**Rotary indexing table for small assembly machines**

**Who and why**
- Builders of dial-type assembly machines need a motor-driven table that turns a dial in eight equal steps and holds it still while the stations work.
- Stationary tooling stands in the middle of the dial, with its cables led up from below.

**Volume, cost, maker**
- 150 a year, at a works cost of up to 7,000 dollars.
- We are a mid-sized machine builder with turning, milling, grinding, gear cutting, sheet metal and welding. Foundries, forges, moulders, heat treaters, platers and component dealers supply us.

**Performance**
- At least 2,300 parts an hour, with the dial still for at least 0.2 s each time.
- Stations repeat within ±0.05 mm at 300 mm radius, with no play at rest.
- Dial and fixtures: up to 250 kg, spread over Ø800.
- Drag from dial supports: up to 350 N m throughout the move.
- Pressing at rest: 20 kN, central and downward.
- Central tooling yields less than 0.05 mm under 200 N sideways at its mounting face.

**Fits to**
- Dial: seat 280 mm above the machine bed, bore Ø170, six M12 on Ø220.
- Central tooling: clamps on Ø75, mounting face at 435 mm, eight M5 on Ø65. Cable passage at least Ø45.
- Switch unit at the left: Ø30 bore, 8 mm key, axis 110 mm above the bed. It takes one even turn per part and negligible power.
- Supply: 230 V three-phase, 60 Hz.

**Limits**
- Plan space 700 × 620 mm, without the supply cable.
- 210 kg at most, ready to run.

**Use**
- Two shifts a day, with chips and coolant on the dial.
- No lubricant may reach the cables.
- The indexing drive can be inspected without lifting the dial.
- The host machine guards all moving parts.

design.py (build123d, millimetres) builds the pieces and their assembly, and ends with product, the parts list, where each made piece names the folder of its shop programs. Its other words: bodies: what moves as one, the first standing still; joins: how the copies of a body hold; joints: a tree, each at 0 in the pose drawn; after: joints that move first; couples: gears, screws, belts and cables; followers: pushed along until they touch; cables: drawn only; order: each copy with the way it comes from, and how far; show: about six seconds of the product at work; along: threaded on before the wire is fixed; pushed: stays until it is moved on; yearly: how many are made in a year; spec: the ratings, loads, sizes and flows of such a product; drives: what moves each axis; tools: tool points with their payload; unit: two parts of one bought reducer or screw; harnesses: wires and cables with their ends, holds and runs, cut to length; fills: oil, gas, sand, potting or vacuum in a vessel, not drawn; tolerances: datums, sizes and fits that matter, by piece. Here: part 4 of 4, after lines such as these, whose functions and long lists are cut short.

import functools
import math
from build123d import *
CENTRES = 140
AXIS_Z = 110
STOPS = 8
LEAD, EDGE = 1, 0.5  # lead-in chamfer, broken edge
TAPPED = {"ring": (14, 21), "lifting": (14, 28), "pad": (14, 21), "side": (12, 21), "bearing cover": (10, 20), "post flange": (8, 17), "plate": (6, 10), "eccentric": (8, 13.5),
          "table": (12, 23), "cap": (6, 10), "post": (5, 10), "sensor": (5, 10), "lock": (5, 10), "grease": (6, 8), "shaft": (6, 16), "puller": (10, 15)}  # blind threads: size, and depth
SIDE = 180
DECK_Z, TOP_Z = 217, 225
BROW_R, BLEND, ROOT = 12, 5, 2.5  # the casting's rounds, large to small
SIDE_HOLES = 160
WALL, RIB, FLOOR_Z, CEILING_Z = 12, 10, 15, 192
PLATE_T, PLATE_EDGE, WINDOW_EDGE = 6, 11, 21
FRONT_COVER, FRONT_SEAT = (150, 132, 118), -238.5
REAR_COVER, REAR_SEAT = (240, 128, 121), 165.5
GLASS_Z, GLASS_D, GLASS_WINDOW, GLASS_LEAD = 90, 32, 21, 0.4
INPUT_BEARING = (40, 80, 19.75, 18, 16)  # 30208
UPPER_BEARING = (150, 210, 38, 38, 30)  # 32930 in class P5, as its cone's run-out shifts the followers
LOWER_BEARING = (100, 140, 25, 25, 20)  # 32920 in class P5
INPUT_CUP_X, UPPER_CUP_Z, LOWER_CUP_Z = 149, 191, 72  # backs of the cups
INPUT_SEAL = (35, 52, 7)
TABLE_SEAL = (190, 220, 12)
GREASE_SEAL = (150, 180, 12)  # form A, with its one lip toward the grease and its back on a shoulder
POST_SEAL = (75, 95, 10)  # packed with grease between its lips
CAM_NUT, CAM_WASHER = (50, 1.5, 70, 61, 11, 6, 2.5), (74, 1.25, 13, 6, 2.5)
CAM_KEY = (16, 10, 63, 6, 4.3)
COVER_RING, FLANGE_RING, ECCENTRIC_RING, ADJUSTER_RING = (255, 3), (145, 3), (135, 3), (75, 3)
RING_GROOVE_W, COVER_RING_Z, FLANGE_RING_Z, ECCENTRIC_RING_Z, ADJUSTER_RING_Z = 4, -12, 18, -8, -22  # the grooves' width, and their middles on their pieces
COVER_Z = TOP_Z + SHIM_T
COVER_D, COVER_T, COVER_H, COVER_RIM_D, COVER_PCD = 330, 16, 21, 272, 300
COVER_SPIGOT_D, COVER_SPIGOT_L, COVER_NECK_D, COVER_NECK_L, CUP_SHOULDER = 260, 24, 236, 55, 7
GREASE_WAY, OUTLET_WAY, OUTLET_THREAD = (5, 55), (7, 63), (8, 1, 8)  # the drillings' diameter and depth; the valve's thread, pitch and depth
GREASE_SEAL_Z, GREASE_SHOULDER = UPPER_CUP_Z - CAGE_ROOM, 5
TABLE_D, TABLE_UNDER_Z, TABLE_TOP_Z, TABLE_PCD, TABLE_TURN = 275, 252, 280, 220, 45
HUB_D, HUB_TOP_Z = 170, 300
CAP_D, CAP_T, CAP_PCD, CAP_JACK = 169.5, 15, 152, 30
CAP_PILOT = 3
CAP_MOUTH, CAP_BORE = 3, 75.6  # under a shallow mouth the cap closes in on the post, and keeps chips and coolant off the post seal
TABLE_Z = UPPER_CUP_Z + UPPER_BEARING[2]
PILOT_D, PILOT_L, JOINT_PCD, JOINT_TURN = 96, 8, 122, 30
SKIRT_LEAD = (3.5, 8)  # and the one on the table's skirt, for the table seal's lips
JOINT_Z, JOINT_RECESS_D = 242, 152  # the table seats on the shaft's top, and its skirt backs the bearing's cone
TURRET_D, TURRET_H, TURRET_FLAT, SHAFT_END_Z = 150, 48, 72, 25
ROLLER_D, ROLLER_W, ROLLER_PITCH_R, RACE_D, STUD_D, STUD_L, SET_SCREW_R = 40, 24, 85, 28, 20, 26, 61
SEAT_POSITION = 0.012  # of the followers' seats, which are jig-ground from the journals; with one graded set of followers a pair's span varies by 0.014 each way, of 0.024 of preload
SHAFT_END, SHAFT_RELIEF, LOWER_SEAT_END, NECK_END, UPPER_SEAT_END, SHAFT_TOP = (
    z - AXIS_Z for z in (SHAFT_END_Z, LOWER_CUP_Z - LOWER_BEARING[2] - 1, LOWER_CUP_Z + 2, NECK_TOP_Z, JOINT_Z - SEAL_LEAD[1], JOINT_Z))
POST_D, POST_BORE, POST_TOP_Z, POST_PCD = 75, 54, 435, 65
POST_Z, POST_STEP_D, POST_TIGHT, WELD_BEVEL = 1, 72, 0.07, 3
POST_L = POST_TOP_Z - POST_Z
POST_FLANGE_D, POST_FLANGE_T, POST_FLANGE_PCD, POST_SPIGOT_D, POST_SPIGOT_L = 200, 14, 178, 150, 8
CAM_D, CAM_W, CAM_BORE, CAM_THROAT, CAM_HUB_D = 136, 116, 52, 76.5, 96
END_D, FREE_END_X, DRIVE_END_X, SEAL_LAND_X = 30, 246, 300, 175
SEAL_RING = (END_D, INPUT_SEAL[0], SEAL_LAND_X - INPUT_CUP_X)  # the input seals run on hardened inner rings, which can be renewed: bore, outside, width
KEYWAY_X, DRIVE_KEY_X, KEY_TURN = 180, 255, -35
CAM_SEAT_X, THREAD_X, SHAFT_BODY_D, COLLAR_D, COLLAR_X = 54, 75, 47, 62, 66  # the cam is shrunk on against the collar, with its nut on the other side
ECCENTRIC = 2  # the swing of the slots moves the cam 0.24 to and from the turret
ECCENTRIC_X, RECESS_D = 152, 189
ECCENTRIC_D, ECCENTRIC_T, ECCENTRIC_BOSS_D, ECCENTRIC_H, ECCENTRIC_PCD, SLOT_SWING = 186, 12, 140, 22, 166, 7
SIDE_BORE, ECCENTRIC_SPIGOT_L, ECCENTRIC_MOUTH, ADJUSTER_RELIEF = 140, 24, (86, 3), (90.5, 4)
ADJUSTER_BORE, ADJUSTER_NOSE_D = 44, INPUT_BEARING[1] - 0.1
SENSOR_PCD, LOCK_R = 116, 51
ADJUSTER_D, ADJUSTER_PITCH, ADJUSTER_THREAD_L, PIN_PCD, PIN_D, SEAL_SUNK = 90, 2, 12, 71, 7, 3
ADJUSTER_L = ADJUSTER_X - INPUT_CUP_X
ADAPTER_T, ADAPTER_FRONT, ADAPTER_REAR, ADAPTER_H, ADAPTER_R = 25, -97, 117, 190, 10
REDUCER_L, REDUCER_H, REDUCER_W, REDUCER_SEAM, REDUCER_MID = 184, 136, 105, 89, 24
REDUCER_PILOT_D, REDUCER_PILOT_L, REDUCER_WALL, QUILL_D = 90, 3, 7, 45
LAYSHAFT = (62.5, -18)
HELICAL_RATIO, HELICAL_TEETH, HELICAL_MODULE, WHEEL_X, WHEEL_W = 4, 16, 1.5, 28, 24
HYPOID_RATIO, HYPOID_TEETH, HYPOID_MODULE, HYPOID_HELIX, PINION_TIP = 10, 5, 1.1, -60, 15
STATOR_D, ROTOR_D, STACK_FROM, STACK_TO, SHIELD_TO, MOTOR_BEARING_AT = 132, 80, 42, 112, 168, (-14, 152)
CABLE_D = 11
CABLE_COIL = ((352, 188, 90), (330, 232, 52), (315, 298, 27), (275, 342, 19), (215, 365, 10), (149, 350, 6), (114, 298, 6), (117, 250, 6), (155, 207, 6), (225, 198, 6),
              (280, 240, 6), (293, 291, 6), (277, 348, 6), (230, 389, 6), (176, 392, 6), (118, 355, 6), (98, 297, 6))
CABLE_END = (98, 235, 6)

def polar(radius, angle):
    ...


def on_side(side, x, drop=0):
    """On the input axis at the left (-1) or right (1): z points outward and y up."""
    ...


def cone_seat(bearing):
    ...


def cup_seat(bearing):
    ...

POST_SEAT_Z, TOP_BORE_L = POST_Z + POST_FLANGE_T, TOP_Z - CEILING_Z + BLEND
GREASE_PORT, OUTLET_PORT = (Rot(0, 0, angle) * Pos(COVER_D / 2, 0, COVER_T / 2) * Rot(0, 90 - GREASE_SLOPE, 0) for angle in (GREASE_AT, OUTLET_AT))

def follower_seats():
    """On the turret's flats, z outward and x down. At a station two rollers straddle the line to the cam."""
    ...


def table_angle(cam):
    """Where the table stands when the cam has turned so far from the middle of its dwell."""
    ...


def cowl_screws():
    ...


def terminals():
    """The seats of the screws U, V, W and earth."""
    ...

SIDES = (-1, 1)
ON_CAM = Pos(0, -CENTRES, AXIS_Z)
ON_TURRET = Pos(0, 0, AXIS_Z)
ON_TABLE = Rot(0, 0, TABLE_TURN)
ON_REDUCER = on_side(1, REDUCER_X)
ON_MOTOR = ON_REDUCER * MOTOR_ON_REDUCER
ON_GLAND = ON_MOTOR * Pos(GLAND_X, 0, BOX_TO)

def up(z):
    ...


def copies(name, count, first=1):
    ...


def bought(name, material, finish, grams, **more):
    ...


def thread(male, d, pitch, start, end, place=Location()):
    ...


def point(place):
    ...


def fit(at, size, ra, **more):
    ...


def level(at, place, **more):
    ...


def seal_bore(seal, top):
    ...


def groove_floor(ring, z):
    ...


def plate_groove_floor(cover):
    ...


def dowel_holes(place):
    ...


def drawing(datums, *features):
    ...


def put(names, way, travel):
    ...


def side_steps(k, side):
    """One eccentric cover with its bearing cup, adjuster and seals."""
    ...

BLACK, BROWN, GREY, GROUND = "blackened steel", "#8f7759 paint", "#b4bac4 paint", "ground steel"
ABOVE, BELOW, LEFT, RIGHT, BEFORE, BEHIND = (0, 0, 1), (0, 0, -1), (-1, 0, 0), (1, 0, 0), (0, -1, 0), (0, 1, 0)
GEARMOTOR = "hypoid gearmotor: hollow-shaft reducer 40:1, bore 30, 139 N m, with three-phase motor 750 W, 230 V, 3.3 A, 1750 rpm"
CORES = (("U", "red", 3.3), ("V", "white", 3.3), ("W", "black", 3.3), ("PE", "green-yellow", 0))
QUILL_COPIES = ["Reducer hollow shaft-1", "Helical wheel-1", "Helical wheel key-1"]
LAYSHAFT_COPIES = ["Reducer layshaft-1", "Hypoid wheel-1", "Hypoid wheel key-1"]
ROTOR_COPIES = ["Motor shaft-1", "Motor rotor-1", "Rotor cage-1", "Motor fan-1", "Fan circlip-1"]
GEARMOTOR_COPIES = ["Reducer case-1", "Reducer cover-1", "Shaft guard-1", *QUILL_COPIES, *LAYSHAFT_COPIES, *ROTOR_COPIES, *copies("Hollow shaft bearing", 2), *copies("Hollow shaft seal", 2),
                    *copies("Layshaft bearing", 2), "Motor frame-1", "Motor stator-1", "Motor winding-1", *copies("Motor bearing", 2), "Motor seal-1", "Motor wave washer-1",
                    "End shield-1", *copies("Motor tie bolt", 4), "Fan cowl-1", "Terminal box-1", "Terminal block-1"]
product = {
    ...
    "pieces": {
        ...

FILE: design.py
        "Terminal lid": bought(GEARMOTOR, "steel DC01", GREY, 120),
        "Cable gland": bought("cable gland M20 x 1.5, cable 7 to 13 mm, nylon", "PA6", "#d8d5cc plastic", 12, threads=[thread(True, 20, 1.5, 0, -8)]),
        "Gland nut": bought("gland lock nut M20 x 1.5, nylon", "PA6", "#d8d5cc plastic", 1.5, threads=[thread(False, 20, 1.5, 0, -5)]),
    },
    "bodies": {
        "frame": ["Housing-1"],
        "camshaft": ["Input shaft-1", "Globoidal cam-1", "Cam key-1", "Drive key-1", "Free end key-1", "Cam tab washer-1", "Cam nut-1", *copies("Input bearing cone", 2),
                     *copies("Input wear ring", 2), *QUILL_COPIES],
        "table": ["Output shaft-1", *copies("Follower stud", STOPS), *copies("Follower set screw", STOPS), "Upper bearing cone-1", "Lower bearing cone-1",
                  "Output nut-1", "Output table-1", *copies("Table screw", 6), *copies("Table dowel", 2), "Post seal-1", "Hub cap-1", *copies("Hub cap screw", 3)],
        **{f"roller {k}": [roller] for k, roller in enumerate(copies("Follower roller", STOPS), 1)},
        "layshaft": LAYSHAFT_COPIES,
        "rotor": ROTOR_COPIES,
    },
    # Lip seals, the sight glass, dowels and grooved pins are sold with their own oversize, and are drawn as they sit
    "joins": [
        *[["Post tube-1", "Post flange-1", how] for how in ("press", "weld")],  # the weldment is relieved, and only then are its seat, spigot and tube finished
        ["Globoidal cam-1", "Input shaft-1", "press"],  # shrunk on at 150 C
        *[[stud, "Output shaft-1", "press"] for stud in copies("Follower stud", STOPS)],
        *[[cone, "Output shaft-1", "press"] for cone in ("Upper bearing cone-1", "Lower bearing cone-1")],
        *[[pin, piece, "press"] for pin in copies("Table dowel", 2) for piece in ("Output shaft-1", "Output table-1")],
        *[[cone, "Input shaft-1", "press"] for cone in copies("Input bearing cone", 2)],
        *[[ring, "Input shaft-1", "press"] for ring in copies("Input wear ring", 2)],  # warmed to 100 C, and set on sealant
        ["Upper bearing cup-1", "Bearing cover-1", "press"],
        ["Lower bearing cup-1", "Housing-1", "press"],
        *[[seal, "Bearing cover-1", "press"] for seal in ("Table seal-1", "Grease seal-1")],
        ["Free end key-1", "Input shaft-1", "press"],
        ["Post seal-1", "Output table-1", "press"],
        *[[f"Input seal-{k}", f"Bearing adjuster-{k}", "press"] for k in (1, 2)],
        *[[pin, "Front cover-1", "press"] for pin in ("Sight glass ring-1", *copies("Nameplate pin", 4))],
        *[["Level tube-1", fitting, "press"] for fitting in copies("Tube fitting", 2)],  # the fittings' collets grip it, and let go when their collars are pushed
    ],
    "joints": [
        {"name": "input", "type": "hinge", "on": "frame", "moves": "camshaft", "at": point(ON_CAM), "axis": [1, 0, 0]},
        {"name": "table", "type": "hinge", "on": "frame", "moves": "table", "at": point(ON_TURRET), "axis": [0, 0, 1]},
        *[{"name": f"roller {k}", "type": "hinge", "on": "table", "moves": f"roller {k}", "at": point(ON_TURRET * seat * up(ROLLER_PITCH_R - TURRET_FLAT)), "axis": list(seat.z_axis.direction)}
          for k, seat in enumerate(follower_seats(), 1)],
        {"name": "layshaft", "type": "hinge", "on": "frame", "moves": "layshaft", "at": point(ON_REDUCER * Pos(*LAYSHAFT, REDUCER_W / 2)), "axis": [1, 0, 0]},
        {"name": "rotor", "type": "hinge", "on": "frame", "moves": "rotor", "at": point(ON_MOTOR * up(STACK_FROM)), "axis": [0, 1, 0]},
    ],
    "couples": [
        {"follows": "layshaft", "drive": "input", "ratio": -HELICAL_RATIO, "between": ["Reducer layshaft-1", "Helical wheel-1"], "unit": True},
        {"follows": "rotor", "drive": "layshaft", "ratio": -HYPOID_RATIO, "between": ["Motor shaft-1", "Hypoid wheel-1"], "unit": True},
    ],
    "followers": [{"joint": "table", "between": [roller, "Globoidal cam-1"], "pushed": True} for roller in copies("Follower roller", STOPS)],
    # 750 W at 1750 rpm through 40:1 at 85%
    "drives": [{"joint": "input", "by": ["Motor stator-1", "Motor rotor-1"], "rated": 139, "peak": 280, "speed": 262, "brake": False}],
    # Supply: 230 V three-phase, 3.3 A, from the host machine's contactor and overload relay or its inverter, where the stop button and the guard's interlock act too.
    # The motor is the only load: U, V, W and earth reach it through one 4 x 1.5 cable.
    "harnesses": [{
        "name": "Motor cable",
        "after": "Reducer bolt-1",
        "ends": {
            **{net: {"on": "Terminal box-1" if net == "PE" else "Terminal block-1", "by": "ring M4", "at": point(ON_MOTOR * seat), "out": list(BEHIND), "row": list(RIGHT)}
               for (net, _, _), seat in zip(CORES, terminals())},
            "strip": {"on": "Cable gland-1", "by": "strip", "at": point(ON_GLAND * up(-12)), "along": list(BEHIND)},
            "supply": {"by": "open", "at": list(CABLE_END), "out": list(BEHIND)}},
        "holds": {"gland": {"by": "Cable gland-1", "at": point(ON_GLAND * up(14)), "along": list(BEHIND)}},
        "runs": [["U", 45, "strip"], ["V", 39, "strip"], ["W", 39, "strip"], ["PE", 50, "strip"], ["strip", 26, "gland"], ["gland", 1150, *map(list, CABLE_COIL), "supply"]],
        "wires": [[net, f"{net}.1", f"strip.{k}", f"1.5 mm2 {colour}", amps] for k, (net, colour, amps) in enumerate(CORES, 1)],
        "cables": [{"kind": "4x1.5 black rubber cable", "d": CABLE_D, "from": "strip", "to": "supply", "cores": [[net, str(k), str(k), colour, amps] for k, (net, colour, amps) in enumerate(CORES, 1)]}],
    }],
    "tools": [{"on": "Output table-1", "at": [0, 0, TABLE_TOP_Z], "payload_kg": 300}],
    "fills": [{"in": "Housing-1", "of": "mineral oil", "litres": 5.5}, {"in": "Bearing cover-1", "of": "grease", "litres": 0.2}, {"in": "Hub cap-1", "of": "grease", "litres": 0.007}],
    # The eccentric covers take up the scatter of the centre distance, the ground shim that of the rollers' height, and the adjusters that along the input axis.
    # Lip seals sit in H8 and run on lands that are hardened and plunge ground, to DIN 3760; the floors of the O-rings' grooves are h9.
    "tolerances": {
        "Housing": drawing([(SIDE - WALL, 0, 0), (0, 0, TOP_Z - WALL), (ECCENTRIC_X - WALL, -CENTRES, AXIS_Z - ECCENTRIC)],
                           fit((COVER_SPIGOT_D / 2, 0, TOP_Z - WALL), "H7", 1.6), fit((cup_seat(LOWER_BEARING), 0, LOWER_CUP_Z - WALL), "JS7", 0.8, position=0.03),
                           fit((POST_SPIGOT_D / 2, 0, POST_Z + FLANGE_RING_Z), "H7", 1.6, position=0.03), level((0, POST_FLANGE_PCD / 2, POST_SEAT_Z), 0.03),
                           *[fit((side * (ECCENTRIC_X - WALL), SIDE_BORE / 2 - CENTRES, AXIS_Z - ECCENTRIC), "H7", 1.6, position=0.05) for side in SIDES],
                           *[level((side * ECCENTRIC_X, ECCENTRIC_PCD / 2 - CENTRES, AXIS_Z), 0.1) for side in SIDES],
                           level((COVER_PCD / 2, 0, TOP_Z), 0.03)),
        "Front cover": drawing([(0, 0, 0)], fit((GLASS_D / 2, GLASS_Z - FRONT_COVER[2], PLATE_T / 2), "H8", 1.6), plate_groove_floor(FRONT_COVER)),
        "Rear cover": drawing([(0, 0, 0)], plate_groove_floor(REAR_COVER)),
        "Adapter plate": drawing([(0, SIDE_HOLES / 2, 0), (REDUCER_PILOT_D / 2, 0, ADAPTER_T / 2)],
                                 fit((REDUCER_PILOT_D / 2, 0, ADAPTER_T / 2), "H7", 1.6), level((0, SIDE_HOLES / 2, ADAPTER_T), 0.05)),
        "Bearing cover": drawing([(COVER_PCD / 2, 0, 0), (COVER_SPIGOT_D / 2, 0, -BLEND)],
                                 fit((COVER_SPIGOT_D / 2, 0, -BLEND), "h7", 1.6), fit((cup_seat(UPPER_BEARING), 0, -WALL), "JS7", 0.8, position=0.03),
                                 seal_bore(TABLE_SEAL, COVER_H), seal_bore(GREASE_SEAL, GREASE_SEAL_Z - COVER_Z), groove_floor(COVER_RING, COVER_RING_Z)),
        "Eccentric cover": drawing([(0, -ECCENTRIC_BOSS_D / 2 - 2, 0), (SIDE_BORE / 2, 0, -WALL)],
                                   fit((SIDE_BORE / 2, 0, -WALL), "h7", 1.6), fit((INPUT_BEARING[1] / 2, ECCENTRIC, -WALL), "H7", 0.8, position=0.03),
                                   groove_floor(ECCENTRIC_RING, ECCENTRIC_RING_Z), level((*polar(SENSOR_PCD / 2, 45), ECCENTRIC_H), 0.05)),
        "Bearing adjuster": drawing([(ADJUSTER_NOSE_D / 2 - 3, 0, -ADJUSTER_L), (ADJUSTER_NOSE_D / 2, 0, -ADJUSTER_THREAD_L - BLEND)],
                                    fit((ADJUSTER_NOSE_D / 2, 0, -ADJUSTER_THREAD_L - BLEND), "h8", 1.6), seal_bore(INPUT_SEAL, -SEAL_SUNK),
                                    groove_floor(ADJUSTER_RING, ADJUSTER_RING_Z), level((0, PIN_PCD / 2, 0), 0.05)),
        "Input shaft": drawing([(INPUT_CUP_X - INPUT_BEARING[2], 0, SHAFT_BODY_D / 2 - 2), (INPUT_CUP_X - BLEND, 0, cone_seat(INPUT_BEARING))],
                               fit((0, 0, CAM_BORE / 2), "js5", 0.4, position=0.015), level((CAM_W / 2, 0, COLLAR_D / 2 - 2), 0.05),
                               level((INPUT_BEARING[2] - INPUT_CUP_X, 0, SHAFT_BODY_D / 2 - 2), 0.1),
                               *[fit((side * (INPUT_CUP_X - BLEND), 0, cone_seat(INPUT_BEARING)), "js6", 0.4) for side in SIDES],
                               *[fit((side * (SEAL_LAND_X - WALL), 0, cone_seat(SEAL_RING)), "js5", 0.4, position=0.03) for side in SIDES],
                               *[fit((side * (FREE_END_X - WALL), 0, END_D / 2), "h6", 0.8) for side in SIDES],
                               *[level((0, CAM_BORE / 2 - CAM_KEY[3] + 2, side * CAM_KEY[0] / 2), 0.025) for side in SIDES]),
        # The bearing flanks are neither plane nor round: they hold TRACK_PROFILE from these datums, and are probed on a measuring machine.
        "Globoidal cam": drawing([(CAM_W / 2, 0, CAM_BORE / 2 + BLEND), (0, 0, CAM_BORE / 2)], fit((0, 0, CAM_BORE / 2), "H6", 0.4),
                                 *[level((0, CAM_BORE / 2 + 2, side * CAM_KEY[0] / 2), 0.02) for side in SIDES]),
        "Output shaft": drawing([(0, JOINT_PCD / 2, SHAFT_TOP), (cone_seat(UPPER_BEARING), 0, UPPER_SEAT_END - WALL)],
                                fit((cone_seat(UPPER_BEARING), 0, UPPER_SEAT_END - WALL), "js6", 0.4), fit((0, cone_seat(LOWER_BEARING), LOWER_SEAT_END - WALL), "js5", 0.4, position=0.02),
                                fit((PILOT_D / 2, 0, SHAFT_TOP + PILOT_L - 2), "h6", 0.8, position=0.02),
                                *[fit(point(seat * Pos(0, STUD_D / 2, -BLEND)), "H6", 0.4, position=SEAT_POSITION) for seat in follower_seats()],
                                *dowel_holes(ON_TABLE * up(SHAFT_TOP - BLEND))),
        "Output table": drawing([(*polar(JOINT_PCD / 2, 2 * JOINT_TURN), JOINT_Z - TABLE_Z), (PILOT_D / 2, 0, JOINT_Z - TABLE_Z + PILOT_L / 2)],
                                fit((PILOT_D / 2, 0, JOINT_Z - TABLE_Z + PILOT_L / 2), "H7", 1.6), fit((HUB_D / 2, 0, HUB_TOP_Z - TABLE_Z - BLEND), "h6", 0.8, position=0.02),
                                fit((TABLE_SEAL[0] / 2, 0, SKIRT_LEAD[1] + BLEND), "h9", 0.4, position=0.05), seal_bore(POST_SEAL, HUB_TOP_Z - TABLE_Z - CAP_PILOT),
                                level((0, TABLE_SEAL[0] / 2 - WALL, 0), 0.02), level((0, TABLE_PCD / 2, TABLE_TOP_Z - TABLE_Z), 0.02), *dowel_holes(up(JOINT_Z - TABLE_Z + BLEND))),
        "Hub cap": drawing([(0, CAP_PCD / 2, 0), (POST_SEAL[1] / 2, 0, -CAP_PILOT / 2)], fit((POST_SEAL[1] / 2, 0, -CAP_PILOT / 2), "h9", 1.6),
                           fit((CAP_BORE / 2, 0, CAP_T - CAP_MOUTH - LEAD), "H10", 3.2, position=0.05)),
        # The post's sizes hold for the finished weldment, all but the fit between its two pieces, which is 0.02 to 0.12 tight and holds the tube for the weld.
        "Post tube": drawing([((POST_STEP_D + POST_TIGHT) / 2, 0, POST_FLANGE_T)], fit(((POST_STEP_D + POST_TIGHT) / 2, 0, POST_FLANGE_T), "js9", 1.6),
                             fit((POST_D / 2, 0, POST_L / 2), "h7", 0.4, position=0.05)),
        "Post flange": drawing([(0, POST_FLANGE_PCD / 2, POST_FLANGE_T), (POST_SPIGOT_D / 2, 0, POST_FLANGE_T + LEAD)], fit((POST_SPIGOT_D / 2, 0, POST_FLANGE_T + LEAD), "h7", 1.6),
                               groove_floor(FLANGE_RING, FLANGE_RING_Z), fit((POST_STEP_D / 2, 0, POST_FLANGE_T), "JS7", 1.6)),
        "together": [["Output shaft", "Output table"]]},
    "order": [
        {"put": ["Housing-1"]},
        put("Lower bearing cup-1", BELOW, 90),
        {"group": "camshaft", "steps": [
            {"put": ["Input shaft-1"]},
            put("Cam key-1", (0, *polar(1, KEY_TURN)), 20),
            put("Globoidal cam-1", LEFT, 320),
            {"put": ["Cam tab washer-1"], "path": [[-19, 0, 0], [0, *polar(CAM_WASHER[4] / 2, KEY_TURN)], [-260, 0, 0]]},
            put("Cam nut-1", LEFT, 280),
            *[put(f"Input {name}-{k}", (side, 0, 0), 280) for name in ("bearing cone", "wear ring") for k, side in enumerate(SIDES, 1)]]},
        {"put": ["@camshaft"], "path": [[0, 0, -ECCENTRIC], [-500, 0, 0]]},
        *side_steps(1, -1),
        *side_steps(2, 1),
        {"group": "bearing cover", "steps": [
            {"put": ["Bearing cover-1"]},
            put("Grease way plug-1", BELOW, 20),
            put("Grease seal-1", ABOVE, 80),
            put("Upper bearing cup-1", ABOVE, 70),
            put("Bearing cover O-ring-1", BELOW, 50),
            put("Grease nipple-1", GREASE_PORT.z_axis.direction, 20),
            put("Grease relief valve-1", OUTLET_PORT.z_axis.direction, 20)]},

        {"group": "output", "steps": [
            {"put": ["Output shaft-1"]},
            *[put([f"Follower stud-{k}", f"Follower roller-{k}"], seat.z_axis.direction, 40) for k, seat in enumerate(follower_seats(), 1)],
            *[{"put": [f"Follower set screw-{k}"], "path": [[0, 0, 20], list(30 * seat.z_axis.direction)]} for k, seat in enumerate(follower_seats(), 1)],
            put("@bearing cover", ABOVE, 100),
            put("Upper bearing cone-1", ABOVE, 80),
            put("Table seal-1", ABOVE, 30),
            put("Output table-1", ABOVE, 40),  # the one that was dowelled with this shaft, on two guide studs; its greased skirt opens the seal's lips
            put(copies("Table dowel", 2), ABOVE, 100),
            put(copies("Table screw", 6), ABOVE, 100)]},
        put(copies("Cover shim", 2), ABOVE, 20),
        put("@output", ABOVE, 230),
        put(copies("Bearing cover spring washer", 4), ABOVE, 40),
        put(copies("Bearing cover screw", 4), ABOVE, 60),
        put("Lower bearing cone-1", BELOW, 90),
        put("Output nut-1", BELOW, 60),
        {"group": "post", "steps": [{"put": ["Post flange-1"]}, put("Post tube-1", ABOVE, 30), put("Post O-ring-1", ABOVE, 430)]},
        put("@post", BELOW, 450),
        put(copies("Post screw", 6), BELOW, 40),
        put("Post seal-1", ABOVE, 160),  # over a fitting cone on the post's top
        put("Hub cap-1", ABOVE, 150),
        put(copies("Hub cap screw", 3), ABOVE, 40),
        {"group": "front cover", "steps": [
            {"put": ["Front cover-1"]},
            put(["Sight glass ring-1", "Sight glass window-1", "Sight glass reflector-1"], BEFORE, 20),
            put("Nameplate-1", BEFORE, 10),
            put(copies("Nameplate pin", 4), BEFORE, 10),
            put("Front cover O-ring-1", BEHIND, 10)]},  # grease keeps it in its groove until the cover is on
        put("@front cover", BEFORE, 40),
        put(copies("Cover spring washer", 4), BEFORE, 30),
        put(copies("Cover screw", 4), BEFORE, 40),
        {"group": "rear cover", "steps": [{"put": ["Rear cover-1"]}, put("Rear cover O-ring-1", BEFORE, 10)]},
        put("@rear cover", BEHIND, 30),
        put(copies("Cover spring washer", 6, 5), BEHIND, 30),
        put(copies("Cover screw", 6, 5), BEHIND, 40),
        put(["Drain plug-1", "Breather-1"], BEHIND, 30),
        *[put([f"Tube fitting-{k}", f"Fitting collar-{k}"], BEFORE, 40) for k in (1, 2)],
        put("Level tube-1", BEFORE, 40),
        put("Adapter plate-1", RIGHT, 140),
        put(copies("Adapter screw", 4), RIGHT, 60),  # drawn tight only when the gearmotor has centred the plate on the shaft
        put(["Drive key-1", "Free end key-1"], (0, *polar(1, KEY_TURN)), 20),
        {"group": "gearmotor", "steps": [  # it comes with its cover, cowl and terminal screws fitted
            {"put": GEARMOTOR_COPIES},
            put(copies("Reducer cover screw", 4), RIGHT, 40),
            *[put(f"{name}-{k}", (ON_MOTOR * seat).z_axis.direction, 20) for k, seat in enumerate(cowl_screws(), 1) for name in ("Motor screw washer", "Cowl screw")],
            put("Cable gland-1", BEHIND, 20),
            {"put": ["Gland nut-1"], "path": [[0, -12, 0], [50, 0, 0]]}]},
        put("@gearmotor", RIGHT, 130),
        put(copies("Reducer washer", 4), RIGHT, 30),
        put(copies("Reducer spring washer", 4), RIGHT, 30),
        put(copies("Reducer bolt", 4), RIGHT, 150),
        put("Earth lock washer-1", RIGHT, 40),
        put(["Earth screw-1", *copies("Terminal screw", 3)], RIGHT, 40),
        put("Terminal lid-1", RIGHT, 50),
        put("Motor screw washer-5", RIGHT, 20),
        put("Lid screw-1", RIGHT, 20),
    ],
    "show": [{"move": {"input": cam, "table": round(table_angle(cam), 3)}, "seconds": 1 / 12, "steady": True} for cam in range(20, 4 * 360 + 1, 20)],
    "spec": {
        "grams": 168000,
        "size": [None, None, POST_TOP_Z],
        "volts": 230,
        "watts": 750,
        "mates": [["Input shaft-1", "keyed shaft 30", point(on_side(-1, FREE_END_X)), list(LEFT)], ["Reducer hollow shaft-1", "keyed hub 30"]],
        "flows": [{"of": "grease", "bar": 1, "in": point(up(COVER_Z) * GREASE_PORT * up(-TAPPED["grease"][1])), "out": point(up(COVER_Z) * OUTLET_PORT * up(-OUTLET_THREAD[2])), "bore": 4}],
        "loads": [{"on": "Output table-1", "newtons": 28000, "way": list(BELOW)}, {"joint": "input", "newton_metres": 139}],
    },
}
